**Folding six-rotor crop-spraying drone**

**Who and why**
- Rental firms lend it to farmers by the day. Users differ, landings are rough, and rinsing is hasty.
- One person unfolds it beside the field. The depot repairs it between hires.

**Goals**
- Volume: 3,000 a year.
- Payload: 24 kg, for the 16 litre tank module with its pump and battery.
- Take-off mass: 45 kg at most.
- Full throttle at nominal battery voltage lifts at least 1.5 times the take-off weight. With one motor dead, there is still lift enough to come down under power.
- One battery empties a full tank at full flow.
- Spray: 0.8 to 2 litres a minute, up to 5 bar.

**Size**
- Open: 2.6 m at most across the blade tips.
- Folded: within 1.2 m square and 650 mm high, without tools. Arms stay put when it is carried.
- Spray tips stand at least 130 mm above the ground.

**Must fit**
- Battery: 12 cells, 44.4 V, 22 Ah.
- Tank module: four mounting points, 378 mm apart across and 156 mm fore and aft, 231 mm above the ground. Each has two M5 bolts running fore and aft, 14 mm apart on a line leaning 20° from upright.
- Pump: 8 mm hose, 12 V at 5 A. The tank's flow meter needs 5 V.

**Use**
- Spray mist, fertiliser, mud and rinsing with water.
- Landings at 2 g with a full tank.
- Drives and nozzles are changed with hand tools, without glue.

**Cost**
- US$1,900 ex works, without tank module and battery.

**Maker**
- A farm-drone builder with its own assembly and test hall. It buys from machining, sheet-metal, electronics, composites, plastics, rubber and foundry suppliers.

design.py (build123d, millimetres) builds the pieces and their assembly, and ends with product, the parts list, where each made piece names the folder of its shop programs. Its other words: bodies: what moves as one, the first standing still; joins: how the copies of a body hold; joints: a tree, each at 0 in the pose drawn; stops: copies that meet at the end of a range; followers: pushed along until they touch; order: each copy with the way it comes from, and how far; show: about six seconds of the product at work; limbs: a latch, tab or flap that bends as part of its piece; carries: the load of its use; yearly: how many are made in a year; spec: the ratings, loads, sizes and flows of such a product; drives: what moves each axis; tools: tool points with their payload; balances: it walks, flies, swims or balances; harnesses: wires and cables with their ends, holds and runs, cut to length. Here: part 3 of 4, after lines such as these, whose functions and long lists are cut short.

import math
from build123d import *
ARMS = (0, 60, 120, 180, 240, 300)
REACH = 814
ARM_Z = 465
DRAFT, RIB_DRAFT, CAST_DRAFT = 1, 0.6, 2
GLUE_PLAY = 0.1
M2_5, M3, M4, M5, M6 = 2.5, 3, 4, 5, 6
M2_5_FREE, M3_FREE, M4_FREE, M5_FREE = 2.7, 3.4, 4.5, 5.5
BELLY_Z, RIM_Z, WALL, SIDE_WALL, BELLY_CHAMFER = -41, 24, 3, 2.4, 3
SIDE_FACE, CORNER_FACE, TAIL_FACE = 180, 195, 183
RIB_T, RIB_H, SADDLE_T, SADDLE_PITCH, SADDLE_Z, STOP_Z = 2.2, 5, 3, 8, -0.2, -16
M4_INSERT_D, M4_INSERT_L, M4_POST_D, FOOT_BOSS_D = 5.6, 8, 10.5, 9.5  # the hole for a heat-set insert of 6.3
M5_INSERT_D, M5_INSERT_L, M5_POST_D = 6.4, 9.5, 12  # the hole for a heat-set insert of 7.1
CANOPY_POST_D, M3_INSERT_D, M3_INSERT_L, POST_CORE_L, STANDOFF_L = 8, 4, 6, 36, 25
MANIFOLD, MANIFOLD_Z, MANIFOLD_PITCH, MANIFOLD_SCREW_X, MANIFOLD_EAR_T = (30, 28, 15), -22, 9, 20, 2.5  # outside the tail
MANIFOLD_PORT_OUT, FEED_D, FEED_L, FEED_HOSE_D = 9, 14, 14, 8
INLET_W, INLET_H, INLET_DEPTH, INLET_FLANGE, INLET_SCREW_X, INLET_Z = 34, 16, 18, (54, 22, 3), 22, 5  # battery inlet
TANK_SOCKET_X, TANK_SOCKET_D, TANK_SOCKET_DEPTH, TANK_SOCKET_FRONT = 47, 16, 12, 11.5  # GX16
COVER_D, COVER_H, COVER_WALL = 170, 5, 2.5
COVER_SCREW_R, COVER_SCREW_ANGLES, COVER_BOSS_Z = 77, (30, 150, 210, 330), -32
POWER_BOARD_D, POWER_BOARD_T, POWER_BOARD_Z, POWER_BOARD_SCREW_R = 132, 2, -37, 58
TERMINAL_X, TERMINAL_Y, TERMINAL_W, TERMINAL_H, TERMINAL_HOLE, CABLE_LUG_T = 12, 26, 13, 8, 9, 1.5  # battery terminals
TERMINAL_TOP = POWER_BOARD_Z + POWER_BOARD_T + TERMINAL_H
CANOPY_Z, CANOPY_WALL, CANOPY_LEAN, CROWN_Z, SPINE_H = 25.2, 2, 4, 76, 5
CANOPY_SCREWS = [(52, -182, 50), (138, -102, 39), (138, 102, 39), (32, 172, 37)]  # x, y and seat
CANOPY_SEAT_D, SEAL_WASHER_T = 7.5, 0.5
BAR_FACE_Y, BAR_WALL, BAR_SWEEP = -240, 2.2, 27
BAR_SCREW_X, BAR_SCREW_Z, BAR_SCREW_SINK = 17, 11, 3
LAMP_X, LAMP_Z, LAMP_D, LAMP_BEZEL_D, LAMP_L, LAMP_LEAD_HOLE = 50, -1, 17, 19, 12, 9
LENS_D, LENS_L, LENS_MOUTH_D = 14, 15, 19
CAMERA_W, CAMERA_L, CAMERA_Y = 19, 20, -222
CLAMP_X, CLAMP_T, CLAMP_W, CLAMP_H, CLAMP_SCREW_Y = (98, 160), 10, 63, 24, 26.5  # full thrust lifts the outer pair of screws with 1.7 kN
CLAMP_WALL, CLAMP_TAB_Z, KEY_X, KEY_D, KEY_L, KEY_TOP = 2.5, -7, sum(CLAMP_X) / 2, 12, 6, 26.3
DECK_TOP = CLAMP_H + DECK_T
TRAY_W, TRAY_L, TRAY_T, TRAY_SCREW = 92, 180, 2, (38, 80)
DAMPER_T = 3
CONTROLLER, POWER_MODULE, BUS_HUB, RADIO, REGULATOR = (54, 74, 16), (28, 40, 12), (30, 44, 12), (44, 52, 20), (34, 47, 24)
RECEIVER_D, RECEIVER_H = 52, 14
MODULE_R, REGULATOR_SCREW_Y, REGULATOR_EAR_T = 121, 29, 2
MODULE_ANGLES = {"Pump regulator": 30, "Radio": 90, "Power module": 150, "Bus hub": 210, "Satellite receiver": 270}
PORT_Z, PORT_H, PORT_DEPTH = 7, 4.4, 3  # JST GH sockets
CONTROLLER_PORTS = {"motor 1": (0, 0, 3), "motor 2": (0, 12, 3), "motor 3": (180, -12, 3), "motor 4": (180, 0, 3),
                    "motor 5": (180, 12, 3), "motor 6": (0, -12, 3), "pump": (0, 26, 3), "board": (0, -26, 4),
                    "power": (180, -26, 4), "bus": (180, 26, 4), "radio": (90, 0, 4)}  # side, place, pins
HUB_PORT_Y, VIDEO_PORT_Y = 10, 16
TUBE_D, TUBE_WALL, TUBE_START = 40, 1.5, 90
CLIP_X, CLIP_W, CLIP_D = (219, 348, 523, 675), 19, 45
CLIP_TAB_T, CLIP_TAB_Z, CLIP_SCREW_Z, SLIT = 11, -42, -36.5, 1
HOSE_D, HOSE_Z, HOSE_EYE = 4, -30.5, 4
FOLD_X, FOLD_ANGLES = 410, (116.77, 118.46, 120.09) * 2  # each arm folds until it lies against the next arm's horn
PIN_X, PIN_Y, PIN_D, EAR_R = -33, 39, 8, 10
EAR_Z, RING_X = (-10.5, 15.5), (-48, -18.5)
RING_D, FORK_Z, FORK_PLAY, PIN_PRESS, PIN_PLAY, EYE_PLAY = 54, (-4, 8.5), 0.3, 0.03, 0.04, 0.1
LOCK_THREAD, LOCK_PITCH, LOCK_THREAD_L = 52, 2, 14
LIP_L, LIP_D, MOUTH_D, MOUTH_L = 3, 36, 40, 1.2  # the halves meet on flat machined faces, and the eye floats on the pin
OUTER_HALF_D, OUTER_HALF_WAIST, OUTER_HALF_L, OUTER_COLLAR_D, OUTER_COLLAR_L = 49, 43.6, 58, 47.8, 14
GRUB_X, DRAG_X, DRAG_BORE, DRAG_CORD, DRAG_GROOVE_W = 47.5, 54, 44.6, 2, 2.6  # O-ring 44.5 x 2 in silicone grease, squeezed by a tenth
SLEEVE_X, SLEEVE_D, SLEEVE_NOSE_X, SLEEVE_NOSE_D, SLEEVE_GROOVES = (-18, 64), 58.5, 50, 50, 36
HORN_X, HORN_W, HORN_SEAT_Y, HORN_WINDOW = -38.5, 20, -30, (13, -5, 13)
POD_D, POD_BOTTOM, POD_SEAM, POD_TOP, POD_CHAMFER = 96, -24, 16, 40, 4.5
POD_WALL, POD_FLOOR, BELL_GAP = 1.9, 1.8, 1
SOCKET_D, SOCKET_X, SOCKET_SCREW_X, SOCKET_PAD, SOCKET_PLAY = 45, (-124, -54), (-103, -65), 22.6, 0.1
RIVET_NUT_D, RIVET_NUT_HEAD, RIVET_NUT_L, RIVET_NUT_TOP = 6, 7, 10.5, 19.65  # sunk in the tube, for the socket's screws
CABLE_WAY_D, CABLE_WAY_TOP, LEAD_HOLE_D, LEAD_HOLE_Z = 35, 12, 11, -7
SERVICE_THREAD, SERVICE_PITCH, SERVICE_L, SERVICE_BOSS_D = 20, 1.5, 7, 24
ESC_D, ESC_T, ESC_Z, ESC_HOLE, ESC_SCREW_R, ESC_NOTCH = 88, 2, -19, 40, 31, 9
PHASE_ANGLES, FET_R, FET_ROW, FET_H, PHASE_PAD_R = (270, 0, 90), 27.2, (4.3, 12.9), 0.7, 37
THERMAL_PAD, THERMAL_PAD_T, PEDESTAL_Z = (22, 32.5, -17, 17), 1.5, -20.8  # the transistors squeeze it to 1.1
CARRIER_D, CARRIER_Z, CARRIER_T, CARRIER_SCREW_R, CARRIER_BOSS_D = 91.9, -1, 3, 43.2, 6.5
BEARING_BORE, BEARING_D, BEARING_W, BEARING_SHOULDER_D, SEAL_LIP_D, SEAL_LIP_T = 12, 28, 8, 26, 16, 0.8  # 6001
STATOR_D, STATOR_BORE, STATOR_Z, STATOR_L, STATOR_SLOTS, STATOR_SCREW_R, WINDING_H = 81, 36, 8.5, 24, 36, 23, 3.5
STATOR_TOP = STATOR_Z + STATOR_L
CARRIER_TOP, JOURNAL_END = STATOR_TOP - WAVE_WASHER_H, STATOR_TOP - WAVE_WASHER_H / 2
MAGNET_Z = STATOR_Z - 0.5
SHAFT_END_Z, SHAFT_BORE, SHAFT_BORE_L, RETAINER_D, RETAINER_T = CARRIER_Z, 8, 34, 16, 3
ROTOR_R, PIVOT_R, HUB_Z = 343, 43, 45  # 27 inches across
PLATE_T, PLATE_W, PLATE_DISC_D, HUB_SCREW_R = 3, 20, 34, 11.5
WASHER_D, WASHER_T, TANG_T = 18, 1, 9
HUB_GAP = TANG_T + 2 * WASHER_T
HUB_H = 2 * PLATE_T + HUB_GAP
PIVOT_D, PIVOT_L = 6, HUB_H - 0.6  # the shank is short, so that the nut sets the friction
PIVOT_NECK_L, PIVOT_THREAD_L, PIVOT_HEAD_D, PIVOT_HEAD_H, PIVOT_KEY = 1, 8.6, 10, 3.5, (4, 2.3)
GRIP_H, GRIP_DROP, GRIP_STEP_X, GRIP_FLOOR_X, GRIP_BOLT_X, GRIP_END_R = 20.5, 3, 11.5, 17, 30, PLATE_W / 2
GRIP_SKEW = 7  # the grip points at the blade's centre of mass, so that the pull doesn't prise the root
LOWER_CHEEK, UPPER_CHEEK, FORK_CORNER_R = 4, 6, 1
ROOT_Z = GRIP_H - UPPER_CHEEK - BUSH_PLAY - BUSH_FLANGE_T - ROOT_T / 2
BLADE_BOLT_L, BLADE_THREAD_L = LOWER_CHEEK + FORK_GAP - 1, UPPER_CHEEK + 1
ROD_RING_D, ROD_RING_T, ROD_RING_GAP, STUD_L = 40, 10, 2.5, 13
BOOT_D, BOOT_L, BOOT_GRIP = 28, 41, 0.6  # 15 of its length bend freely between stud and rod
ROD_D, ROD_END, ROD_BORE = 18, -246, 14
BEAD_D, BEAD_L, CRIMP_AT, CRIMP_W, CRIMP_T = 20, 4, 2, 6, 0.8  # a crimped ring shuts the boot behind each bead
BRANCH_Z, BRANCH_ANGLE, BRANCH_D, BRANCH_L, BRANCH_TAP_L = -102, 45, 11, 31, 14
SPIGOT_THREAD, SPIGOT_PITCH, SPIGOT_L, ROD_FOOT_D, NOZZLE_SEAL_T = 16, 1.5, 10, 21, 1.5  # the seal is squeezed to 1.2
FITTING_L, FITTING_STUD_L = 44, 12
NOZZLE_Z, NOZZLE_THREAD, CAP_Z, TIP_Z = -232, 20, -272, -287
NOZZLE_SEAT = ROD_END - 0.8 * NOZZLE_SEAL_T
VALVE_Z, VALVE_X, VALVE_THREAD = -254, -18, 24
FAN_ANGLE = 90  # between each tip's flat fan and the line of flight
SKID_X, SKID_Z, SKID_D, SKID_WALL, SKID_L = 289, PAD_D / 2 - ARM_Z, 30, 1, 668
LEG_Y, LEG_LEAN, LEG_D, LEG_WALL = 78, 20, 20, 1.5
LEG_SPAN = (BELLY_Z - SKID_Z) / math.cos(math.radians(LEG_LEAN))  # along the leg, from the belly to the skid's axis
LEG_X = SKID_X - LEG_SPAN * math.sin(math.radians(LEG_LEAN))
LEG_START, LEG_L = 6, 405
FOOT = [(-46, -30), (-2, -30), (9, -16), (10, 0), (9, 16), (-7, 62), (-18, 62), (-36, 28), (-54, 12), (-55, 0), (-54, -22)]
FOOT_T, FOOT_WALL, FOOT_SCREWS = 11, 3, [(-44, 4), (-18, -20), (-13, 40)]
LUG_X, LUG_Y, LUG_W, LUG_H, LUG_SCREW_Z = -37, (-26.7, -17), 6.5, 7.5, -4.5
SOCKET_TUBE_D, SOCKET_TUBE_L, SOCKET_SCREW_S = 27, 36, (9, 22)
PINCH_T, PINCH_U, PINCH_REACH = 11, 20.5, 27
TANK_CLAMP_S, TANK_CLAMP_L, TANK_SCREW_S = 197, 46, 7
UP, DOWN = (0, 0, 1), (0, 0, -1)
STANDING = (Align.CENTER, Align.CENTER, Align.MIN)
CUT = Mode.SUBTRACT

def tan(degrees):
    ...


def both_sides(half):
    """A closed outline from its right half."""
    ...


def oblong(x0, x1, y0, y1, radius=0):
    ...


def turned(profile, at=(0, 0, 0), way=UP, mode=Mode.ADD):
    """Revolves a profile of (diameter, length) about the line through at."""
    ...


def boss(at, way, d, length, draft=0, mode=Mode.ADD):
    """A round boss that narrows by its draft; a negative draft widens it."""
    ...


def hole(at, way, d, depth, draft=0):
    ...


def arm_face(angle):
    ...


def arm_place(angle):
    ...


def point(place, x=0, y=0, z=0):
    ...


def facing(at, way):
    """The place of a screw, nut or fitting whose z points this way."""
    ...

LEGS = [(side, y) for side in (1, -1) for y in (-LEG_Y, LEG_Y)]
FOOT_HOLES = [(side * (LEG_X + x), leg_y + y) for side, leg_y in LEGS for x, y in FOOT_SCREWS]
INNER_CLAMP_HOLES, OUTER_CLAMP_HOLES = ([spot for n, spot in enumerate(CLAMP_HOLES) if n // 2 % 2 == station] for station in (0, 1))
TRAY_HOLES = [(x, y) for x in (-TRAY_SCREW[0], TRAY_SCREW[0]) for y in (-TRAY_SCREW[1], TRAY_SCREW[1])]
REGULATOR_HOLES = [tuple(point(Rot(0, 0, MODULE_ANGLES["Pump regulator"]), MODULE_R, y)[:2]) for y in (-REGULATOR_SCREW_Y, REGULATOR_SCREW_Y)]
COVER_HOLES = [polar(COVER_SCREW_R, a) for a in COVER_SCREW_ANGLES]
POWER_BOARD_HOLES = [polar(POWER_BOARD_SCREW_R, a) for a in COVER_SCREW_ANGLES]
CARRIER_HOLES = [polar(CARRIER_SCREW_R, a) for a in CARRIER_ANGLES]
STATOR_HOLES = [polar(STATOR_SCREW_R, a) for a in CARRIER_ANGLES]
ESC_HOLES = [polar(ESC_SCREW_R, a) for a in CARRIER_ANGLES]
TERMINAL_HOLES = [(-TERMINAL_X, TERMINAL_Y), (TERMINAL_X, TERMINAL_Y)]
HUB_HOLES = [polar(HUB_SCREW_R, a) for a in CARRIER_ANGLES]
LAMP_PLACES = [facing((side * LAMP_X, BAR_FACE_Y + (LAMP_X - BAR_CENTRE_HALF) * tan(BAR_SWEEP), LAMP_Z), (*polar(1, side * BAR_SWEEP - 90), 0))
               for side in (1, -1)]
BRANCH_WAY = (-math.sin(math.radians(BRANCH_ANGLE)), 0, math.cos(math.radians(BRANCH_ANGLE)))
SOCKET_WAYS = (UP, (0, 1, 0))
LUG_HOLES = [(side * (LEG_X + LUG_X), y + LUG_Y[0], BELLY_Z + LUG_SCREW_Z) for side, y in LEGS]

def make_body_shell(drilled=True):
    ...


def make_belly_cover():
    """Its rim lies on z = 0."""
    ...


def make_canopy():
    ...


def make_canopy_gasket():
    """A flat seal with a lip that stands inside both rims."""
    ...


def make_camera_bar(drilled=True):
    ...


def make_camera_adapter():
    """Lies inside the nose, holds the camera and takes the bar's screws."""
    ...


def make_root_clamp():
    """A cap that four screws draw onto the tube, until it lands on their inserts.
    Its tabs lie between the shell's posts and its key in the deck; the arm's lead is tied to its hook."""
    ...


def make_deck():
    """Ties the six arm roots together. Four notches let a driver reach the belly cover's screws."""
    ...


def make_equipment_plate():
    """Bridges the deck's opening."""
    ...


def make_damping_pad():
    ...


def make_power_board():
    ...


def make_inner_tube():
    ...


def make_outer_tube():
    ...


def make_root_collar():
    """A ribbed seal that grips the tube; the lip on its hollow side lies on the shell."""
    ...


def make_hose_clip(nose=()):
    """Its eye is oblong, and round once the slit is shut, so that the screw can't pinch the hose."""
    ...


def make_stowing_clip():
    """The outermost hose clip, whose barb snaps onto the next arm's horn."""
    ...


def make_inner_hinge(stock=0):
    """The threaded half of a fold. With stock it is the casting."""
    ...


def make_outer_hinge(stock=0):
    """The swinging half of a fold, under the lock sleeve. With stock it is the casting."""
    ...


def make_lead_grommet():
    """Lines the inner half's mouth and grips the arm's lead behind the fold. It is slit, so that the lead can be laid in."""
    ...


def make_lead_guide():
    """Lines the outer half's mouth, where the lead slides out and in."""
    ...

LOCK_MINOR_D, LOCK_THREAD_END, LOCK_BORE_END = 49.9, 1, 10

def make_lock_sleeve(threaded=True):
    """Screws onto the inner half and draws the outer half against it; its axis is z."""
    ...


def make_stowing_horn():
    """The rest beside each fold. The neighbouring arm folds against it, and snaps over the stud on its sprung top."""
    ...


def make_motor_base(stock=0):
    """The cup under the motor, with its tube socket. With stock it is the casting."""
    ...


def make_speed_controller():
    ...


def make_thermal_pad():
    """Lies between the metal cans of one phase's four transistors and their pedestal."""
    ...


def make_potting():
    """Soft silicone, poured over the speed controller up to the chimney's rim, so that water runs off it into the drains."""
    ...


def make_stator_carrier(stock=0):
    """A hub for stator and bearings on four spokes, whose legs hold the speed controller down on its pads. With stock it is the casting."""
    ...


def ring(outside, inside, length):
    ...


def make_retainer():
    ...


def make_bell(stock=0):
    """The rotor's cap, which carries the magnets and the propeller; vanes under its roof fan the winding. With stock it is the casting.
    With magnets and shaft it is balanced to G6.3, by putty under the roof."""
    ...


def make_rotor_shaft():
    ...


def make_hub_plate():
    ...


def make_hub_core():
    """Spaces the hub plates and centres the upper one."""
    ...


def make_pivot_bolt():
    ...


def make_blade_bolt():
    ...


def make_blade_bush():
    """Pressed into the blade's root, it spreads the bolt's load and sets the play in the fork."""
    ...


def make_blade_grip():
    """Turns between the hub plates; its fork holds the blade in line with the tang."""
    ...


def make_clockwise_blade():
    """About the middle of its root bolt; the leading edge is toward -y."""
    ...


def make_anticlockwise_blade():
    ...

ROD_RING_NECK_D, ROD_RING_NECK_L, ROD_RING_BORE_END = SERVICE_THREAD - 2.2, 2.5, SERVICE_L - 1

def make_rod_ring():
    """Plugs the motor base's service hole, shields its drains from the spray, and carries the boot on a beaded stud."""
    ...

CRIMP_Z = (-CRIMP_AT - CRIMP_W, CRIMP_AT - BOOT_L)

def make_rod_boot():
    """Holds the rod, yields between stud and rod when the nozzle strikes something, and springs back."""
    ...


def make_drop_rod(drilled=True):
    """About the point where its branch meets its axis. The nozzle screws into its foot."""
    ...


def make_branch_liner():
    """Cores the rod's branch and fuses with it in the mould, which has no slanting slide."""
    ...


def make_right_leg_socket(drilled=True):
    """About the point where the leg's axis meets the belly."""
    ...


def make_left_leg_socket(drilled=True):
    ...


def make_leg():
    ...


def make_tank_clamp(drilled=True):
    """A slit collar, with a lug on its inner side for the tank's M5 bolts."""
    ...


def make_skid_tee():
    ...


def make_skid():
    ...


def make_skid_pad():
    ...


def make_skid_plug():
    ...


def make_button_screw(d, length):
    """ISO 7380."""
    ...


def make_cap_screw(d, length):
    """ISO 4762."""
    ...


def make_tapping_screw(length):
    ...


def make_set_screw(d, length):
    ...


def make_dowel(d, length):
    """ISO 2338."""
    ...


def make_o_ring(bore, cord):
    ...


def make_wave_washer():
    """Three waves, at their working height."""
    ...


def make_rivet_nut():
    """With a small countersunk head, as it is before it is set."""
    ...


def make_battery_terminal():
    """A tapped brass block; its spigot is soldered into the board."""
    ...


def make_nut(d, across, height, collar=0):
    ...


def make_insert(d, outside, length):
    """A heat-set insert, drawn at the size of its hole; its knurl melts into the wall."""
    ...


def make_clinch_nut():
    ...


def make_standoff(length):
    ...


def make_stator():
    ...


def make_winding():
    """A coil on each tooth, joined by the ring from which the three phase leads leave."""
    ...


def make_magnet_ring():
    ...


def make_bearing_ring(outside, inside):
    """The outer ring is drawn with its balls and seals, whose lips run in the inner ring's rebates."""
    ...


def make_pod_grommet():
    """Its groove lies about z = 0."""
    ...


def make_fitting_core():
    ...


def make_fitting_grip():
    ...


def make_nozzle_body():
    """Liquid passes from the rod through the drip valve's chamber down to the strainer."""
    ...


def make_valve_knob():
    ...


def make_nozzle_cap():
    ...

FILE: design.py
def make_spray_tip():
    with BuildPart() as tip:
        turned([(7, 0), (16, 0), (16, -2), (12, -2), (12, -14), (9, -16), (1.2, -16), (1.2, -12), (7, -9)])
        with Locations((0, 0, -16)):
            Box(1.4, 12, 3, mode=CUT)
    return tip.part


def make_strainer():
    with BuildPart() as strainer:
        turned([(7, 0), (17, 0), (17, 1), (9, 1), (9, 20), (0, 20), (0, 19), (7, 19)])
        with Locations((0, 0, 10)):
            Box(10, 2.5, 14, mode=CUT)
            Box(2.5, 10, 14, mode=CUT)
    return strainer.part


def make_manifold():
    """Its back lies on z = 0. The pump's hose comes in at the front, and three nozzle hoses leave each side."""
    wide, high, deep = MANIFOLD
    with BuildPart() as manifold:
        extrude(oblong(-wide / 2, wide / 2, -high / 2, high / 2, 1), deep)
        extrude(oblong(-MANIFOLD_SCREW_X - 4, MANIFOLD_SCREW_X + 4, -5, 5, 3), MANIFOLD_EAR_T)
        boss((0, 0, deep), UP, FEED_D, FEED_L)
        hole((0, 0, deep), UP, FEED_HOSE_D + 0.1, FEED_L)
        hole((0, 0, MANIFOLD_PORT_OUT), UP, 5, deep)
        hole((0, -MANIFOLD_PITCH - 2, MANIFOLD_PORT_OUT), (0, 1, 0), 6, 2 * MANIFOLD_PITCH + 4)
        hole([(-wide / 2, n * MANIFOLD_PITCH, MANIFOLD_PORT_OUT) for n in (-1, 0, 1)], (1, 0, 0), HOSE_D + 0.1, wide)
        hole([(x, 0, 0) for x in (-MANIFOLD_SCREW_X, MANIFOLD_SCREW_X)], UP, M3_FREE, MANIFOLD_EAR_T)
    return manifold.part


def make_battery_inlet():
    """Its flange lies on z = 0, and its screw terminals point down."""
    wide, high, thick = INLET_FLANGE
    with BuildPart() as inlet:
        extrude(oblong(-wide / 2, wide / 2, -high / 2, high / 2, 4), thick)
        extrude(Plane.XY.offset(-INLET_DEPTH) * oblong(-INLET_W / 2, INLET_W / 2, -INLET_H / 2, INLET_H / 2, 3), INLET_DEPTH + 8)
        for side in (1, -1):
            hole((side * INLET_SCREW_X, 0, 0), UP, M3_FREE, thick)
            hole((side * INLET_W / 4, 0, 8), DOWN, 7, 14)
    return inlet.part


def make_tank_socket():
    """GX16; its flange lies behind the panel, on z = 0."""
    with BuildPart() as socket:
        turned([(0, -TANK_SOCKET_DEPTH), (10, -TANK_SOCKET_DEPTH), (10, -7.5), (TANK_SOCKET_D, -7.5), (TANK_SOCKET_D, -2.5), (19, -2.5), (19, 0),
                (TANK_SOCKET_D, 0), (TANK_SOCKET_D, TANK_SOCKET_FRONT), (13.2, TANK_SOCKET_FRONT), (13.2, 1), (0, 1)])
    return socket.part


def make_camera():
    """It looks along z."""
    with BuildPart() as camera:
        extrude(oblong(-CAMERA_W / 2, CAMERA_W / 2, -CAMERA_W / 2, CAMERA_W / 2, 1.5), -CAMERA_L)
        turned([(0, 0), (LENS_D, 0), (LENS_D, LENS_L + 2), (LENS_D - 2, LENS_L + 2), (LENS_D - 2, LENS_L), (0, LENS_L)])
    return camera.part


def make_lens(d):
    with BuildPart() as lens:
        with BuildSketch(Plane.XZ):
            with BuildLine():
                Polyline((0, 3), (0, 0), (d / 2, 0), (d / 2, 1.5))
                TangentArc((0, 3), (d / 2, 1.5), tangent=(1, 0))
            make_face()
        revolve(axis=Axis.Z)
    return lens.part


def make_lamp():
    body = LAMP_D - GLUE_PLAY
    with BuildPart() as lamp:
        turned([(0, -LAMP_L), (body, -LAMP_L), (body, 0), (LAMP_BEZEL_D, 0), (LAMP_BEZEL_D - 1, 0.8), (LAMP_D - 1, 0.8), (LENS_D, -1), (LENS_D, -2.5), (0, -2.5)])
    return lamp.part


def port_place(size, side, along):
    """The mouth of a socket in a module's side; x points out of it."""
    return Rot(0, 0, side) * Pos(size[side // 90 % 2] / 2, along, PORT_Z)


def module_case(size, ports=()):
    with BuildPart() as case:
        extrude(oblong(-size[0] / 2, size[0] / 2, -size[1] / 2, size[1] / 2, 3), size[2])
        chamfer(case.faces().sort_by(Axis.Z)[-1].edges(), 1)
        for side, along, pins in ports:
            with Locations(port_place(size, side, along)):
                Box(2 * PORT_DEPTH, 1.25 * pins + 1.5, PORT_H, mode=CUT)
    return case.part


def make_flight_controller():
    return module_case(CONTROLLER, CONTROLLER_PORTS.values())


def make_power_module():
    return module_case(POWER_MODULE)


def make_bus_hub():
    return module_case(BUS_HUB, [(180, -HUB_PORT_Y, 4), (180, HUB_PORT_Y, 4)])


def make_radio():
    with BuildPart() as radio:
        add(module_case(RADIO, [(180, VIDEO_PORT_Y, 3)]))
        with BuildSketch(Plane.XY.offset(RADIO[2])):
            Circle(15)
            Circle(6, mode=CUT)
            with PolarLocations(10, 7):
                Rectangle(14, 1.2, rotation=25, mode=CUT)
        extrude(amount=-5, mode=CUT)
    return radio.part


def make_pump_regulator():
    with BuildPart() as regulator:
        add(module_case(REGULATOR))
        with BuildSketch():
            RectangleRounded(16, 2 * REGULATOR_SCREW_Y + 10, 3)
            with Locations((0, -REGULATOR_SCREW_Y), (0, REGULATOR_SCREW_Y)):
                Circle(M3_FREE / 2, mode=CUT)
        extrude(amount=REGULATOR_EAR_T)
    return regulator.part


def make_satellite_receiver():
    with BuildPart() as receiver:
        Cylinder(RECEIVER_D / 2, RECEIVER_H, align=STANDING)
        fillet(receiver.edges().sort_by(Axis.Z)[-1], 4)
    return receiver.part


# Places
def clockwise(k):
    """Neighbouring rotors turn opposite ways, so that their torques cancel: every second propeller is mirrored."""
    return k % 2 == 0


BODY = Pos(0, 0, ARM_Z)
ARM = [BODY * arm_place(a) for a in ARMS]
FOLD = [arm * Pos(FOLD_X, 0, 0) for arm in ARM]
POD = [arm * Pos(REACH, 0, 0) for arm in ARM]
HUB = [pod * Rot(0, 0, 90) * Pos(0, 0, HUB_Z) for pod in POD]
PIVOT = [hub * Rot(0, 0, a) * Pos(PIVOT_R, 0, 0) for hub in HUB for a in (0, 180)]
SKEW = [GRIP_SKEW if clockwise(n // 2) else -GRIP_SKEW for n in range(len(PIVOT))]
GRIP = [pivot * Rot(0, 0, a) * Pos(0, 0, PLATE_T + WASHER_T - GRIP_DROP) for pivot, a in zip(PIVOT, SKEW)]
ROOT = [grip * Pos(GRIP_BOLT_X, 0, ROOT_Z) * Rot(0, 0, -a) for grip, a in zip(GRIP, SKEW)]
CLIP = [arm * Pos(x, 0, 0) for arm in ARM for x in CLIP_X]
FITTING = [pod * facing((0, 0, BRANCH_Z), BRANCH_WAY) * Pos(0, 0, BRANCH_L) for pod in POD]
FOOT_AT = [BODY * Pos(side * LEG_X, y, BELLY_Z) for side, y in LEGS]
LEG = [foot * Rot(0, 0, 90 - 90 * side) * Rot(0, -LEG_LEAN, 0) for foot, (side, _) in zip(FOOT_AT, LEGS)]
PINCH = [Pos(point(leg, PINCH_U, 0, -down)) * Rot(90, 0, 0) for leg in LEG
         for down in (*SOCKET_SCREW_S, TANK_CLAMP_S - TANK_SCREW_S, TANK_CLAMP_S + TANK_SCREW_S)]
SKID_END = [BODY * facing((side * SKID_X, way * SKID_L / 2, SKID_Z), (0, way, 0)) for side in (1, -1) for way in (-1, 1)]
TAIL = BODY * Pos(0, TAIL_FACE, 0) * Rot(-90 - DRAFT, 0, 0)
INLET_AT, MANIFOLD_AT = TAIL * Pos(0, -INLET_Z, 0), TAIL * Pos(0, -MANIFOLD_Z, 0)
CAMERA = BODY * Pos(0, CAMERA_Y, 0) * Rot(90, 0, 0)
MODULE = {name: BODY * Rot(0, 0, a) * Pos(MODULE_R, 0, DECK_TOP) for name, a in MODULE_ANGLES.items()}
CONTROLLER_AT = BODY * Pos(0, 0, DECK_TOP + TRAY_T + DAMPER_T)
ALONG, OVER = Rot(0, 90, 0), Rot(180, 0, 0)
POD_GROMMET = Pos(POD_WALL - POD_D / 2 - 0.5, 0, LEAD_HOLE_Z)
BEARING_Z = (CARRIER_TOP - BEARING_W, CARRIER_Z)


if __name__ == "__main__":
    shell, cover, canopy, gasket = make_body_shell(), make_belly_cover(), make_canopy(), make_canopy_gasket()
    clamp, collar, clip, horn = make_root_clamp(), make_root_collar(), make_hose_clip(), make_stowing_horn()
    inner_tube, outer_tube, inner_hinge, outer_hinge = make_inner_tube(), make_outer_tube(), make_inner_hinge(), make_outer_hinge()
    sleeve, base, controller, thermal_pad = make_lock_sleeve(), make_motor_base(), make_speed_controller(), make_thermal_pad()
    stowing_clip, grommet, guide, potting, rivet_nut = make_stowing_clip(), make_lead_grommet(), make_lead_guide(), make_potting(), make_rivet_nut()
    carrier, retainer, bell, shaft = make_stator_carrier(), make_retainer(), make_bell(), make_rotor_shaft()
    stator, winding, magnets, wave_washer = make_stator(), make_winding(), make_magnet_ring(), make_wave_washer()
    drag_ring, seal_washer, pod_grommet = make_o_ring(DRAG_BORE - 0.1, DRAG_CORD), ring(7, 3.2, SEAL_WASHER_T), make_pod_grommet()
    outer_race, inner_race = make_bearing_ring(BEARING_D, 17.6), make_bearing_ring(17.1, BEARING_BORE)
    plate, core, grip, washer = make_hub_plate(), make_hub_core(), make_blade_grip(), ring(WASHER_D, PIVOT_D + 0.2, WASHER_T)
    right_blade, left_blade, bush = make_clockwise_blade(), make_anticlockwise_blade(), make_blade_bush()
    rod_ring, boot, rod, liner = make_rod_ring(), make_rod_boot(), make_drop_rod(), make_branch_liner()
    crimp_ring, nozzle_seal = ring(BOOT_D, BOOT_D - 2 * CRIMP_T, CRIMP_W), ring(ROD_FOOT_D, SPIGOT_THREAD, NOZZLE_SEAL_T)
    fitting, fitting_grip, standoff = make_fitting_core(), make_fitting_grip(), make_standoff(STANDOFF_L)
    nozzle, knob, cap, tip, strainer = make_nozzle_body(), make_valve_knob(), make_nozzle_cap(), make_spray_tip(), make_strainer()
    right_socket, left_socket, leg, tank_clamp = make_right_leg_socket(), make_left_leg_socket(), make_leg(), make_tank_clamp()
    skid_tee, skid, pad, plug = make_skid_tee(), make_skid(), make_skid_pad(), make_skid_plug()
    terminal, lamp, lamp_lens = make_battery_terminal(), make_lamp(), make_lens(LENS_D)
    m3 = {length: make_button_screw(M3, length) for length in (6, 8, 12, 20, 30)}
    m4 = {length: make_button_screw(M4, length) for length in (8, 12, 16, 20, 25)}
    tapping = {length: make_tapping_screw(length) for length in (9.5, 13, 32)}
    blade_bolt, inner_clamp_screw, outer_clamp_screw, grub = make_blade_bolt(), make_cap_screw(M4, 35), make_cap_screw(M5, 35), make_set_screw(M4, 5)
    fold_pin, pivot_bolt, retainer_screw = make_dowel(PIN_D, EAR_Z[1] - EAR_Z[0]), make_pivot_bolt(), make_button_screw(M5, 12)
    terminal_screw, carrier_screw, clinch_nut = make_button_screw(M6, 8), make_cap_screw(M2_5, 8), make_clinch_nut()
    m3_nut, m4_nut, m5_nut, m5_washer = make_nut(M3, 5.5, 2.4, 1.6), make_nut(M4, 7, 3.2, 1.8), make_nut(M5, 8, 4.7, 1.5), ring(10, 5.3, WASHER_T)
    m3_insert, m4_insert = make_insert(M3, M3_INSERT_D, M3_INSERT_L), make_insert(M4, M4_INSERT_D, M4_INSERT_L)
    m5_insert, key_insert = make_insert(M5, M5_INSERT_D, M5_INSERT_L), make_insert(M4, M4_INSERT_D, KEY_L)
    assembly = Compound(children=[
        BODY * shell,  # Body shell-1
        *[BODY * Pos(x, y, SADDLE_Z) * m4_insert for x, y in INNER_CLAMP_HOLES],  # Clamp insert
        *[BODY * Pos(x, y, SADDLE_Z) * m5_insert for x, y in OUTER_CLAMP_HOLES],  # Outer clamp insert
        *[BODY * Pos(x, y, BELLY_Z + M4_INSERT_L + 1) * m4_insert for x, y in FOOT_HOLES],  # Leg insert
        *[BODY * Pos(x, y, CANOPY_Z - STANDOFF_L) * m3_insert for x, y, _ in both_sides(CANOPY_SCREWS)],  # Canopy insert
        *[BODY * Pos(x, y, CANOPY_Z - STANDOFF_L) * standoff for x, y, _ in both_sides(CANOPY_SCREWS)],  # Standoff
        BODY * Pos(0, 0, BELLY_Z) * cover,  # Belly cover-1
        *[BODY * Pos(x, y, COVER_BOSS_Z + COVER_WALL) * tapping[9.5] for x, y in COVER_HOLES],  # Cover screw
        *[BODY * Pos(x, y, POWER_BOARD_Z) * m3_insert for x, y in POWER_BOARD_HOLES],  # Board insert

        BODY * Pos(0, 0, POWER_BOARD_Z) * make_power_board(),  # Power board-1
        *[BODY * Pos(x, y, POWER_BOARD_Z + POWER_BOARD_T) * m3[6] for x, y in POWER_BOARD_HOLES],  # Board screw
        *[BODY * Pos(x, y, POWER_BOARD_Z + POWER_BOARD_T) * terminal for x, y in TERMINAL_HOLES],  # Battery terminal
        *[BODY * Pos(x, y, TERMINAL_TOP + CABLE_LUG_T) * terminal_screw for x, y in TERMINAL_HOLES],  # Terminal screw
        MANIFOLD_AT * make_manifold(),  # Manifold-1
        *[MANIFOLD_AT * Pos(x, 0, MANIFOLD_EAR_T) * m3[12] for x in (-MANIFOLD_SCREW_X, MANIFOLD_SCREW_X)],  # Manifold screw
        *[MANIFOLD_AT * Pos(x, 0, -SIDE_WALL) * OVER * m3_nut for x in (-MANIFOLD_SCREW_X, MANIFOLD_SCREW_X)],  # Manifold nut
        INLET_AT * make_battery_inlet(),  # Battery inlet-1
        *[INLET_AT * Pos(x, 0, INLET_FLANGE[2]) * m3[12] for x in (-INLET_SCREW_X, INLET_SCREW_X)],  # Inlet screw
        *[INLET_AT * Pos(x, 0, -SIDE_WALL) * OVER * m3_nut for x in (-INLET_SCREW_X, INLET_SCREW_X)],  # Inlet nut
        INLET_AT * Pos(TANK_SOCKET_X, 0, -SIDE_WALL) * make_tank_socket(),  # Tank socket-1
        INLET_AT * Pos(TANK_SOCKET_X, 0, 0) * make_nut(TANK_SOCKET_D, 18, 2),  # Socket nut-1
        BODY * make_camera_adapter(),  # Camera adapter-1
        CAMERA * make_camera(),  # Camera-1
        CAMERA * Pos(0, 0, LENS_L) * make_lens(LENS_D - 2),  # Camera lens-1
        BODY * make_camera_bar(),  # Camera bar-1
        *[BODY * place * lamp for place in LAMP_PLACES],  # Lamp
        *[BODY * place * Pos(0, 0, -2.5) * lamp_lens for place in LAMP_PLACES],  # Lamp lens
        *[BODY * Pos(x, BAR_FACE_Y + BAR_SCREW_SINK, BAR_SCREW_Z) * Rot(90, 0, 0) * tapping[32] for x in (-BAR_SCREW_X, BAR_SCREW_X)],  # Bar screw
        *[arm * clamp for arm in ARM],  # Root clamp
        *[arm * Pos(KEY_X, 0, KEY_TOP) * key_insert for arm in ARM],  # Key insert
        *[arm * Pos(KEY_X, 0, KEY_TOP) * m4[8] for arm in ARM],  # Key screw
        BODY * Pos(0, 0, CLAMP_H) * make_deck(),  # Deck-1
        *[BODY * Pos(x, y, CLAMP_H) * OVER * clinch_nut for x, y in TRAY_HOLES + REGULATOR_HOLES],  # Deck nut
        *[BODY * Pos(x, y, DECK_TOP) * inner_clamp_screw for x, y in INNER_CLAMP_HOLES],  # Clamp screw
        *[BODY * Pos(x, y, DECK_TOP) * outer_clamp_screw for x, y in OUTER_CLAMP_HOLES],  # Outer clamp screw
        BODY * Pos(0, 0, DECK_TOP) * make_equipment_plate(),  # Equipment plate-1
        *[BODY * Pos(x, y, DECK_TOP + TRAY_T) * m3[6] for x, y in TRAY_HOLES],  # Plate screw
        BODY * Pos(0, 0, DECK_TOP + TRAY_T) * make_damping_pad(),  # Damping pad-1
        CONTROLLER_AT * make_flight_controller(),  # Flight controller-1
        MODULE["Power module"] * make_power_module(),  # Power module-1
        MODULE["Bus hub"] * make_bus_hub(),  # Bus hub-1
        MODULE["Radio"] * make_radio(),  # Radio-1
        MODULE["Satellite receiver"] * make_satellite_receiver(),  # Satellite receiver-1
        MODULE["Pump regulator"] * make_pump_regulator(),  # Pump regulator-1
        *[BODY * Pos(x, y, DECK_TOP + REGULATOR_EAR_T) * m3[6] for x, y in REGULATOR_HOLES],  # Regulator screw
        BODY * gasket,  # Canopy gasket-1
        BODY * canopy,  # Canopy-1
        *[BODY * Pos(p) * seal_washer for p in both_sides(CANOPY_SCREWS)],  # Canopy washer
        *[BODY * Pos(p) * Pos(0, 0, SEAL_WASHER_T) * m3[30] for p in both_sides(CANOPY_SCREWS[:1])],  # Nose screw
        *[BODY * Pos(p) * Pos(0, 0, SEAL_WASHER_T) * m3[20] for p in both_sides(CANOPY_SCREWS[1:])],  # Canopy screw
        *[arm * Pos(TUBE_START, 0, 0) * inner_tube for arm in ARM],  # Inner tube
        *[BODY * Rot(0, 0, a) * Pos(arm_face(a) - 0.4, 0, 0) * ALONG * collar for a in ARMS],  # Root collar
        *[fold * inner_hinge for fold in FOLD],  # Inner hinge
        *[fold * Pos(PIN_X, 0, RING_D / 2) * m4[8] for fold in FOLD],  # Hinge screw
        *[fold * facing((-MOUTH_L, 0, 0), (-1, 0, 0)) * grommet for fold in FOLD],  # Lead grommet
        *[fold * Pos(HORN_X, 0, 0) * horn for fold in FOLD],  # Stowing horn
        *[fold * Pos(HORN_X + HORN_W / 2, HORN_SEAT_Y, 0) * Rot(90, 0, 0) * m4[8] for fold in FOLD],  # Horn screw
        *[fold * Pos(PIN_X, PIN_Y, EAR_Z[0]) * fold_pin for fold in FOLD],  # Fold pin
        *[fold * outer_hinge for fold in FOLD],  # Outer hinge
        *[fold * Pos(GRUB_X, 0, OUTER_COLLAR_D / 2 - 0.1) * grub for fold in FOLD],  # Set screw
        *[fold * Pos(MOUTH_L, 0, 0) * ALONG * guide for fold in FOLD],  # Lead guide
        *[fold * Pos(DRAG_X, 0, 0) * ALONG * drag_ring for fold in FOLD],  # Drag ring
        *[fold * ALONG * sleeve for fold in FOLD],  # Lock sleeve
        *[fold * Pos(LIP_L, 0, 0) * outer_tube for fold in FOLD],  # Outer tube
        *[pod * facing((x, 0, 0), way) * Pos(0, 0, RIVET_NUT_TOP) * rivet_nut for pod in POD for x in SOCKET_SCREW_X for way in SOCKET_WAYS],  # Rivet nut
        *[arm * Pos(x, 0, 0) * clip for arm in ARM for x in CLIP_X[:-1]],  # Hose clip
        *[arm * Pos(CLIP_X[-1], 0, 0) * stowing_clip for arm in ARM],  # Stowing clip
        *[place * Pos(0, -CLIP_TAB_T / 2, CLIP_SCREW_Z) * Rot(90, 0, 0) * m4[16] for place in CLIP],  # Clip screw
        *[place * Pos(0, CLIP_TAB_T / 2, CLIP_SCREW_Z) * Rot(-90, 0, 0) * m4_nut for place in CLIP],  # Clip nut
        *[pod * base for pod in POD],  # Motor base
        *[pod * POD_GROMMET * ALONG * pod_grommet for pod in POD],  # Pod grommet
        *[pod * facing((x, 0, 0), way) * Pos(0, 0, SOCKET_PAD) * m4[12] for pod in POD for x in SOCKET_SCREW_X for way in SOCKET_WAYS],  # Pod screw
        *[pod * Rot(0, 0, a) * Pos(0, 0, PEDESTAL_Z) * thermal_pad for pod in POD for a in PHASE_ANGLES],  # Thermal pad
        *[pod * Pos(0, 0, ESC_Z) * controller for pod in POD],  # Speed controller
        *[pod * Pos(x, y, ESC_Z) * OVER * m3[8] for pod in POD for x, y in ESC_HOLES],  # Controller screw
        *[pod * potting for pod in POD],  # Potting
        *[pod * carrier for pod in POD],  # Stator carrier
        *[pod * Pos(x, y, CARRIER_Z + CARRIER_T) * carrier_screw for pod in POD for x, y in CARRIER_HOLES],  # Carrier screw
        *[pod * Pos(0, 0, z) * outer_race for pod in POD for z in BEARING_Z],  # Bearing outer ring
        *[pod * Pos(0, 0, z) * inner_race for pod in POD for z in BEARING_Z],  # Bearing inner ring
        *[pod * Pos(x, y, STATOR_TOP) * m3[30] for pod in POD for x, y in STATOR_HOLES],  # Stator screw
        *[pod * Pos(0, 0, STATOR_Z) * stator for pod in POD],  # Stator
        *[pod * Pos(0, 0, STATOR_Z) * winding for pod in POD],  # Winding
        *[pod * Pos(0, 0, MAGNET_Z) * magnets for pod in POD],  # Magnet ring
        *[pod * bell for pod in POD],  # Bell
        *[pod * shaft for pod in POD],  # Rotor shaft
        *[pod * Pos(0, 0, CARRIER_TOP) * wave_washer for pod in POD],  # Wave washer
        *[pod * Pos(0, 0, CARRIER_Z - RETAINER_T) * retainer for pod in POD],  # Retainer
        *[pod * Pos(0, 0, CARRIER_Z - RETAINER_T) * OVER * retainer_screw for pod in POD],  # Retainer screw
        *[hub * Pos(0, 0, z) * plate for hub in HUB for z in (0, PLATE_T + HUB_GAP)],  # Hub plate
        *[hub * Pos(0, 0, PLATE_T) * core for hub in HUB],  # Hub core
        *[hub * Pos(x, y, HUB_H) * m4[25] for hub in HUB for x, y in HUB_HOLES],  # Hub screw
        *[pivot * OVER * pivot_bolt for pivot in PIVOT],  # Pivot bolt
        *[pivot * Pos(0, 0, HUB_H) * m5_washer for pivot in PIVOT],  # Pivot washer
        *[pivot * Pos(0, 0, HUB_H + WASHER_T) * m5_nut for pivot in PIVOT],  # Pivot nut
        *[place * Pos(0, 0, GRIP_DROP + z) * washer for place in GRIP for z in (-WASHER_T, TANG_T)],  # Friction washer
        *[place * grip for place in GRIP],  # Blade grip
        *[place * Pos(GRIP_BOLT_X, 0, 0) * OVER * blade_bolt for place in GRIP],  # Blade bolt
        *[place * Pos(GRIP_BOLT_X, 0, LOWER_CHEEK) * bush for place in GRIP],  # Blade bush
        *[place * right_blade for n, place in enumerate(ROOT) if clockwise(n // 2)],  # Clockwise blade
        *[place * left_blade for n, place in enumerate(ROOT) if not clockwise(n // 2)],  # Anticlockwise blade
        *[pod * Pos(0, 0, POD_BOTTOM) * rod_ring for pod in POD],  # Rod ring
        *[pod * Pos(0, 0, POD_BOTTOM - ROD_RING_T) * boot for pod in POD],  # Rod boot
        *[pod * Pos(0, 0, POD_BOTTOM - ROD_RING_T + z) * crimp_ring for pod in POD for z in CRIMP_Z],  # Crimp ring
        *[pod * Pos(0, 0, BRANCH_Z) * rod for pod in POD],  # Drop rod
        *[place * Pos(0, 0, -BRANCH_L) * liner for place in FITTING],  # Branch liner
        *[place * fitting for place in FITTING],  # Inlet fitting
        *[place * fitting_grip for place in FITTING],  # Fitting grip
        *[pod * Pos(0, 0, NOZZLE_SEAT) * nozzle_seal for pod in POD],  # Nozzle seal
        *[pod * Pos(0, 0, NOZZLE_Z) * nozzle for pod in POD],  # Nozzle body
        *[pod * facing((VALVE_X, 0, VALVE_Z), (-1, 0, 0)) * knob for pod in POD],  # Valve knob
        *[pod * Pos(0, 0, TIP_Z) * strainer for pod in POD],  # Strainer
        *[pod * Pos(0, 0, TIP_Z) * Rot(0, 0, FAN_ANGLE - a) * tip for pod, a in zip(POD, ARMS)],  # Spray tip
        *[pod * Pos(0, 0, CAP_Z) * Rot(0, 0, -a) * cap for pod, a in zip(POD, ARMS)],  # Nozzle cap
        *[place * right_socket for place in FOOT_AT[:2]],  # Right leg socket
        *[place * left_socket for place in FOOT_AT[2:]],  # Left leg socket
        *[BODY * Pos(x, y, BELLY_Z - FOOT_T + (abs(dy) - M4) * tan(RIB_DRAFT)) * OVER * m4[20] for (x, y), (_, dy) in zip(FOOT_HOLES, 4 * FOOT_SCREWS)],  # Leg screw
        *[BODY * Pos(x, y - LUG_Y[0] + FOOT[0][1], z) * Rot(90, 0, 0) * tapping[13] for x, y, z in LUG_HOLES],  # Lug screw
        *[place * Pos(0, 0, -LEG_START - LEG_L) * leg for place in LEG],  # Leg
        *[place * Pos(0, 0, -TANK_CLAMP_S) * tank_clamp for place in LEG],  # Tank clamp
        *[place * Pos(0, 0, PINCH_T / 2) * m4[16] for place in PINCH],  # Pinch screw
        *[place * OVER * Pos(0, 0, PINCH_T / 2) * m4_nut for place in PINCH],  # Pinch nut
        *[place * Pos(0, 0, -LEG_SPAN) * skid_tee for place in LEG],  # Skid tee
        *[place * OVER * skid for place in SKID_END[::2]],  # Skid
        *[place * OVER * pad for place in SKID_END],  # Skid pad
        *[place * plug for place in SKID_END],  # Skid plug
    ])


# Pieces
NYLON, CASTING, ALLOY = "PA6-GF30", "aluminium A380", "aluminium 6061-T6"
CARBON = "phenolic laminate"
BOLT_STEEL = ("bolt steel 23MnB4", "zinc steel")
BLACK, GRAPHITE, GREEN, SILVER, DARK = "#1b1c1e plastic", "#343332 plastic", "#12e012 plastic", "aluminium", "black anodised"
MADE = {
    "Body shell": (NYLON, "#262729 plastic"), "Belly cover": (NYLON, "#262729 plastic"), "Canopy": ("ASA", "#0a6fe0 plastic"),
    "Canopy gasket": ("silicone", "black rubber"), "Camera bar": ("ASA", BLACK), "Camera adapter": ("ASA", BLACK),
    "Power board": ("FR4", "green"), "Root clamp": (NYLON, BLACK), "Deck": (CARBON, GRAPHITE), "Equipment plate": (CARBON, GRAPHITE),
    "Damping pad": ("foam", "grey rubber"), "Inner tube": (ALLOY, DARK), "Outer tube": (ALLOY, DARK),
    "Root collar": ("rubber EPDM", "black rubber"), "Hose clip": ("PA6", BLACK), "Stowing clip": ("PA6", BLACK), "Inner hinge": (CASTING, "black paint"),
    "Outer hinge": (CASTING, "black paint"), "Lead grommet": ("TPE", "black rubber"), "Lead guide": ("TPE", "black rubber"),
    "Lock sleeve": (NYLON, BLACK), "Stowing horn": ("PA6", BLACK), "Motor base": (CASTING, SILVER),
    "Speed controller": ("FR4", "green"), "Stator carrier": (CASTING, SILVER), "Bell": (CASTING, SILVER), "Rotor shaft": ("stainless steel 420", "stainless steel"),
    "Thermal pad": ("silicone", "grey rubber"),
    "Retainer": (ALLOY, SILVER), "Hub plate": (ALLOY, DARK), "Hub core": (ALLOY, DARK), "Blade grip": (ALLOY, DARK),
    "Pivot bolt": BOLT_STEEL, "Blade bolt": BOLT_STEEL, "Blade bush": (ALLOY, SILVER),
    "Clockwise blade": (NYLON, "#3a3b3d plastic"), "Anticlockwise blade": (NYLON, "#3a3b3d plastic"),
    "Rod ring": (ALLOY, SILVER), "Rod boot": ("silicone", "black rubber"), "Drop rod": (NYLON, BLACK), "Branch liner": ("PA6", BLACK),
    "Right leg socket": (NYLON, BLACK), "Left leg socket": (NYLON, BLACK), "Leg": (ALLOY, DARK), "Tank clamp": (NYLON, BLACK),
    "Skid tee": (NYLON, "#2c3033 plastic"), "Skid": (ALLOY, SILVER), "Skid pad": ("foam", "#3a3b3d rubber"), "Skid plug": ("TPE", BLACK),
}


def thread(male, d, pitch, start, end):
    start, end = ([0, 0, p] if isinstance(p, (int, float)) else p for p in (start, end))
    return {"male": male, "d": d, "pitch": pitch, "from": start, "to": end}


def unit(name, material, finish, grams, *threads):
    return {"bought": name, "material": material, "finish": finish, "grams": grams, **({"threads": list(threads)} if threads else {})}


MOTOR = "frameless brushless outrunner motor 8124, 100 rpm/V, 36 slots, 42 poles, varnished winding, 44.4 V, 30 A steady, 80 A peak"
NOZZLE = "flat-fan spray nozzle 110-0067 with drip valve, strainer and cap, 0.13 to 0.34 l/min at 0.8 to 5 bar"
INLET_FITTING = "push-in fitting M6 x 12 with PTFE-sealed thread, 4 mm tube, with waisted grip, 10 bar"
FPV, SPOT = "camera module 19 x 19 with M12 lens, 5 V 1 W", "LED spot lamp 17 mm, 12 V 3 W"
FASTENERS = {
    "ISO7380 M3x6": ["Board screw", "Plate screw", "Regulator screw"], "ISO7380 M3x8": ["Controller screw"], "ISO7380 M3x12": ["Inlet screw", "Manifold screw"],
    "ISO7380 M3x20": ["Canopy screw"], "ISO7380 M3x30": ["Nose screw", "Stator screw"], "ISO7380 M4x8": ["Hinge screw", "Horn screw", "Key screw"],
    "ISO7380 M4x12": ["Pod screw"], "ISO7380 M4x16": ["Clip screw", "Pinch screw"], "ISO7380 M4x20": ["Leg screw"], "ISO7380 M4x25": ["Hub screw"],
    "ISO7380 M5x12": ["Retainer screw"], "ISO7380 M6x8": ["Terminal screw"],
    "ISO4762 M2.5x8": ["Carrier screw"], "ISO4762 M4x35": ["Clamp screw"], "ISO4762 M5x35": ["Outer clamp screw"], "ISO4026 M4x5": ["Set screw"], "ISO2338 8x26": ["Fold pin"],
    "ISO10511 M3": ["Inlet nut", "Manifold nut"], "ISO10511 M4": ["Clip nut", "Pinch nut"], "ISO7040 M5": ["Pivot nut"], "ISO7089 M5": ["Pivot washer"],
    "CLINCH M3": ["Deck nut"],  # the broaching kind, for laminate
    "TAPPING 2.9x9.5": ["Cover screw"], "TAPPING 2.9x13": ["Lug screw"], "TAPPING 2.9x32": ["Bar screw"],
}
PIECES = {
    **{name: {"folder": name.lower().replace(" ", "_"), "material": material, "finish": finish} for name, (material, finish) in MADE.items()},
    **{name: {"bought": size, "finish": "blackened steel" if name in ("Leg screw", "Horn screw") else "stainless steel"}
       for size, names in FASTENERS.items() for name in names},
    "Canopy insert": {"bought": "INSERT M3x6"}, "Board insert": {"bought": "INSERT M3x6"},
    **{name: unit(f"heat-set insert M{d} x {length}, {knurl} over its knurl, for a hole of {bore}", "brass", "brass", grams, thread(False, d, pitch, 0, -length))
       for name, d, pitch, length, knurl, bore, grams in (
           ("Clamp insert", M4, 0.7, M4_INSERT_L, 6.3, M4_INSERT_D, 1), ("Leg insert", M4, 0.7, M4_INSERT_L, 6.3, M4_INSERT_D, 1),
           ("Key insert", M4, 0.7, KEY_L, 6.3, M4_INSERT_D, 0.8), ("Outer clamp insert", M5, 0.8, M5_INSERT_L, 7.1, M5_INSERT_D, 1.2))},
    "Bearing outer ring": {"bought": "BEARING 6001"}, "Bearing inner ring": {"bought": "BEARING 6001"},  # with rubber seals
    "Canopy washer": {"bought": "NYLON M3"}, "Drag ring": {"bought": "ORING 44.5x2"},
    "Wave washer": {**unit("wave spring washer 12.2 x 17 x 0.2, 1.4 free, 25 N at 0.8", "stainless spring steel 301", "stainless steel", 0.2), "flexible": True},
    "Rivet nut": unit("rivet nut M4 with small countersunk head, grip 0.5 to 2", "stainless steel 304", "stainless steel", 1.1, thread(False, M4, 0.7, -4.5, -RIVET_NUT_L)),
    "Standoff": unit(f"hexagon spacer M3 x {STANDOFF_L}, male and female", ALLOY, SILVER, 1.7,
                     thread(True, M3, 0.5, 0, -M3_INSERT_L), thread(False, M3, 0.5, STANDOFF_L, STANDOFF_L - 9)),
    "Battery terminal": unit("solder-in board terminal M6, 250 A", "brass", "nickel", 10, thread(False, M6, 1, TERMINAL_H, -POWER_BOARD_T)),
    "Friction washer": unit("nylon washer 6.2 x 18 x 1", "PA6", "white plastic", 0.3),
    "Potting": unit("soft two-part silicone potting compound, 26 ml", "silicone", "grey rubber", 26),
    "Pod grommet": unit("rubber cable grommet for a hole of 11, bore 8.4", "rubber EPDM", "black rubber", 0.4),
    "Crimp ring": unit("hose crimp ring 28 x 6 x 0.8", "aluminium", DARK, 1.1),
    "Nozzle seal": unit("flat seal 16 x 21 x 1.5", "rubber FKM", "black rubber", 0.4),
    "Stator": unit(MOTOR, "electrical steel M270-35A", "dark green paint", 294),
    "Winding": unit(MOTOR, "copper", "copper", 128),
    "Magnet ring": unit(MOTOR, "steel", "nickel", 143),
    "Inlet fitting": unit(INLET_FITTING, "acetal (POM)", "white plastic", 4, thread(True, M6, 1, 0, -FITTING_STUD_L)),
    "Fitting grip": unit(INLET_FITTING, "acetal (POM)", GREEN, 4),
    "Nozzle body": unit(NOZZLE, "PA6", BLACK, 20, thread(True, NOZZLE_THREAD, 1.5, CAP_Z - NOZZLE_Z, TIP_Z + 1 - NOZZLE_Z),
                        thread(True, SPIGOT_THREAD, SPIGOT_PITCH, ROD_END - NOZZLE_Z, NOZZLE_SEAT + SPIGOT_L - NOZZLE_Z),
                        thread(True, VALVE_THREAD, 1.5, [VALVE_X, 0, VALVE_Z - NOZZLE_Z], [VALVE_X - 8, 0, VALVE_Z - NOZZLE_Z])),
    "Valve knob": unit(NOZZLE, "PA6", BLACK, 10, thread(False, VALVE_THREAD, 1.5, 0, 8)),
    "Strainer": unit(NOZZLE, "stainless steel 304", "stainless steel", 2),
    "Spray tip": unit(NOZZLE, "acetal (POM)", GREEN, 2),
    "Nozzle cap": unit(NOZZLE, "PA6", GREEN, 9, thread(False, NOZZLE_THREAD, 1.5, 0, TIP_Z - CAP_Z)),
    "Manifold": unit("push-in manifold, one 8 mm inlet and six 4 mm outlets, 10 bar", "PBT", BLACK, 22),
    "Battery inlet": unit("anti-spark panel connector, 2 poles, 60 V 200 A, 400 A for 30 s, with screw terminals for 25 mm2", "PA6", "#f0b400 plastic", 42),
    "Tank socket": unit("GX aviation connector, 16 mm panel socket, 5 pins, 125 V, 5 A", "zinc", "nickel", 12, thread(True, TANK_SOCKET_D, 1, 0, TANK_SOCKET_FRONT)),
    "Socket nut": unit("panel nut M16x1", "brass", "nickel", 1.4, thread(False, TANK_SOCKET_D, 1, 0, 2)),
    "Camera": unit(FPV, "ABS", BLACK, 14), "Camera lens": unit(FPV, "glass", "#7fc8cc plastic", 1),
    "Lamp": unit(SPOT, "aluminium", "chrome", 7), "Lamp lens": unit(SPOT, "PC", "clear", 1),
    "Flight controller": unit("flight controller for sprayers, with inertial sensors and barometer, 5 V 3 W", "aluminium", "dark grey paint", 87),
    "Power module": unit("power module, 15 to 60 V in, 5 V 3 A out", "aluminium", "black paint", 40),
    "Bus hub": unit("CAN bus hub, 5 V", "aluminium", "black paint", 25),
    "Radio": unit("2.4 GHz control and video radio with fan and built-in aerials, 5 V 4 W", "aluminium", "black paint", 70),
    "Satellite receiver": unit("satellite receiver with compass, CAN, 5 V 0.5 W", "ABS", BLACK, 40),
    "Pump regulator": unit("brushed pump regulator, 15 to 60 V in, 12 V 6 A out", "ABS", BLACK, 72),
}
PIECES["Inner hinge"]["threads"] = [thread(True, LOCK_THREAD, LOCK_PITCH, [-LOCK_THREAD_L, 0, 0], [0, 0, 0])]
PIECES["Lock sleeve"]["threads"] = [thread(False, LOCK_THREAD, LOCK_PITCH, SLEEVE_X[0], LOCK_THREAD_END)]
PIECES["Motor base"]["threads"] = [thread(False, SERVICE_THREAD, SERVICE_PITCH, POD_BOTTOM, POD_BOTTOM + SERVICE_L)]
PIECES["Drop rod"]["threads"] = [thread(False, SPIGOT_THREAD, SPIGOT_PITCH, ROD_END - BRANCH_Z, ROD_END - BRANCH_Z + SPIGOT_L + 1)]
PIECES["Blade bolt"]["threads"] = [thread(True, M6, 1, -BLADE_BOLT_L - PIVOT_NECK_L, -BLADE_BOLT_L - BLADE_THREAD_L)]
PIECES["Blade grip"]["threads"] = [thread(False, M6, 1, [GRIP_BOLT_X, 0, GRIP_H - UPPER_CHEEK], [GRIP_BOLT_X, 0, GRIP_H])]
PIECES["Rod ring"]["threads"] = [thread(True, SERVICE_THREAD, SERVICE_PITCH, ROD_RING_NECK_L, SERVICE_L + 1)]


def copies(name, count=1, k=0):
    """The copies of a piece that belong to arm or leg k, if each has so many."""
    return [f"{name}-{k * count + n + 1}" for n in range(count)]


def blade_name(k, n):
    return f"{'Clockwise' if clockwise(k) else 'Anticlockwise'} blade-{k // 2 * 2 + n + 1}"


def clips(k):
    return copies("Hose clip", len(CLIP_X) - 1, k) + [f"Stowing clip-{k + 1}"]


def put(names, way=None, travel=0):
    return {"put": [names] if isinstance(names, str) else names, **({"from": list(way), "travel": travel} if way else {})}


def group(name, steps, way, travel):
    return [{"group": name, "steps": steps}, put("@" + name, way, travel)]


# What moves, and what holds together
LEG_SOCKETS = copies("Right leg socket", 2) + copies("Left leg socket", 2)
LOCK_TRAVEL = CLIP_X[2] - CLIP_W / 2 - FOLD_X - SLEEVE_X[1]  # off its thread, the sleeve slides out to the next clip
STOWED = {"lock {}.slide": LOCK_TRAVEL, "first blade {}": 90, "second blade {}": -90}
BODIES, JOINTS, STOPS, DRIVES, LIMBS, FOLLOWERS = {"frame": ["Body shell-1"]}, [], [], [], [], []
SHELL_INSERTS = copies("Clamp insert", 12) + copies("Outer clamp insert", 12) + copies("Leg insert", 12) + copies("Canopy insert", 8)
# The knurled inserts are melted in
JOINS = [[name, "Body shell-1", "press"] for name in SHELL_INSERTS]
JOINS += [[name, "Belly cover-1", "press"] for name in copies("Board insert", 4)] + [[name, "Deck-1", "press"] for name in copies("Deck nut", 6)]
JOINS += [[name, "Power board-1", "solder"] for name in copies("Battery terminal", 2)]
JOINS += [[name, "Camera bar-1", "glue"] for name in copies("Lamp", 2)] + [["Camera-1", "Camera adapter-1", "glue"]]
# Modules and pads stick by adhesive foam or film, which peels off
JOINS += [[f"{name}-1", "Deck-1", "glue"] for name in ("Power module", "Bus hub", "Radio", "Satellite receiver")]
JOINS += [["Damping pad-1", "Equipment plate-1", "glue"], ["Flight controller-1", "Damping pad-1", "glue"]]
# The retainer screws and blade bolts are set in threadlocker and can be undone
LOCKED = [("Retainer screw", "Rotor shaft", 6, 1), ("Blade bolt", "Blade grip", 12, 1)]
JOINS += [[name, f"{into}-{k + 1}", "glue"] for screw, into, count, each in LOCKED for k in range(count) for name in copies(screw, each, k)]
# The rod rings and all other machine screws without a locknut have a dry locking patch, which their sizes don't name.
# Hub screws are new each time a propeller is fitted
for k, socket in enumerate(LEG_SOCKETS):
    n, skid_name = k + 1, f"Skid-{k // 2 + 1}"
    JOINS += [[socket, f"Leg-{n}", "clamp"], [f"Tank clamp-{n}", f"Leg-{n}", "clamp"], [f"Skid tee-{n}", f"Leg-{n}", "glue"],
              [f"Skid tee-{n}", skid_name, "glue"], [f"Skid pad-{n}", skid_name, "press"], [f"Skid plug-{n}", skid_name, "press"]]
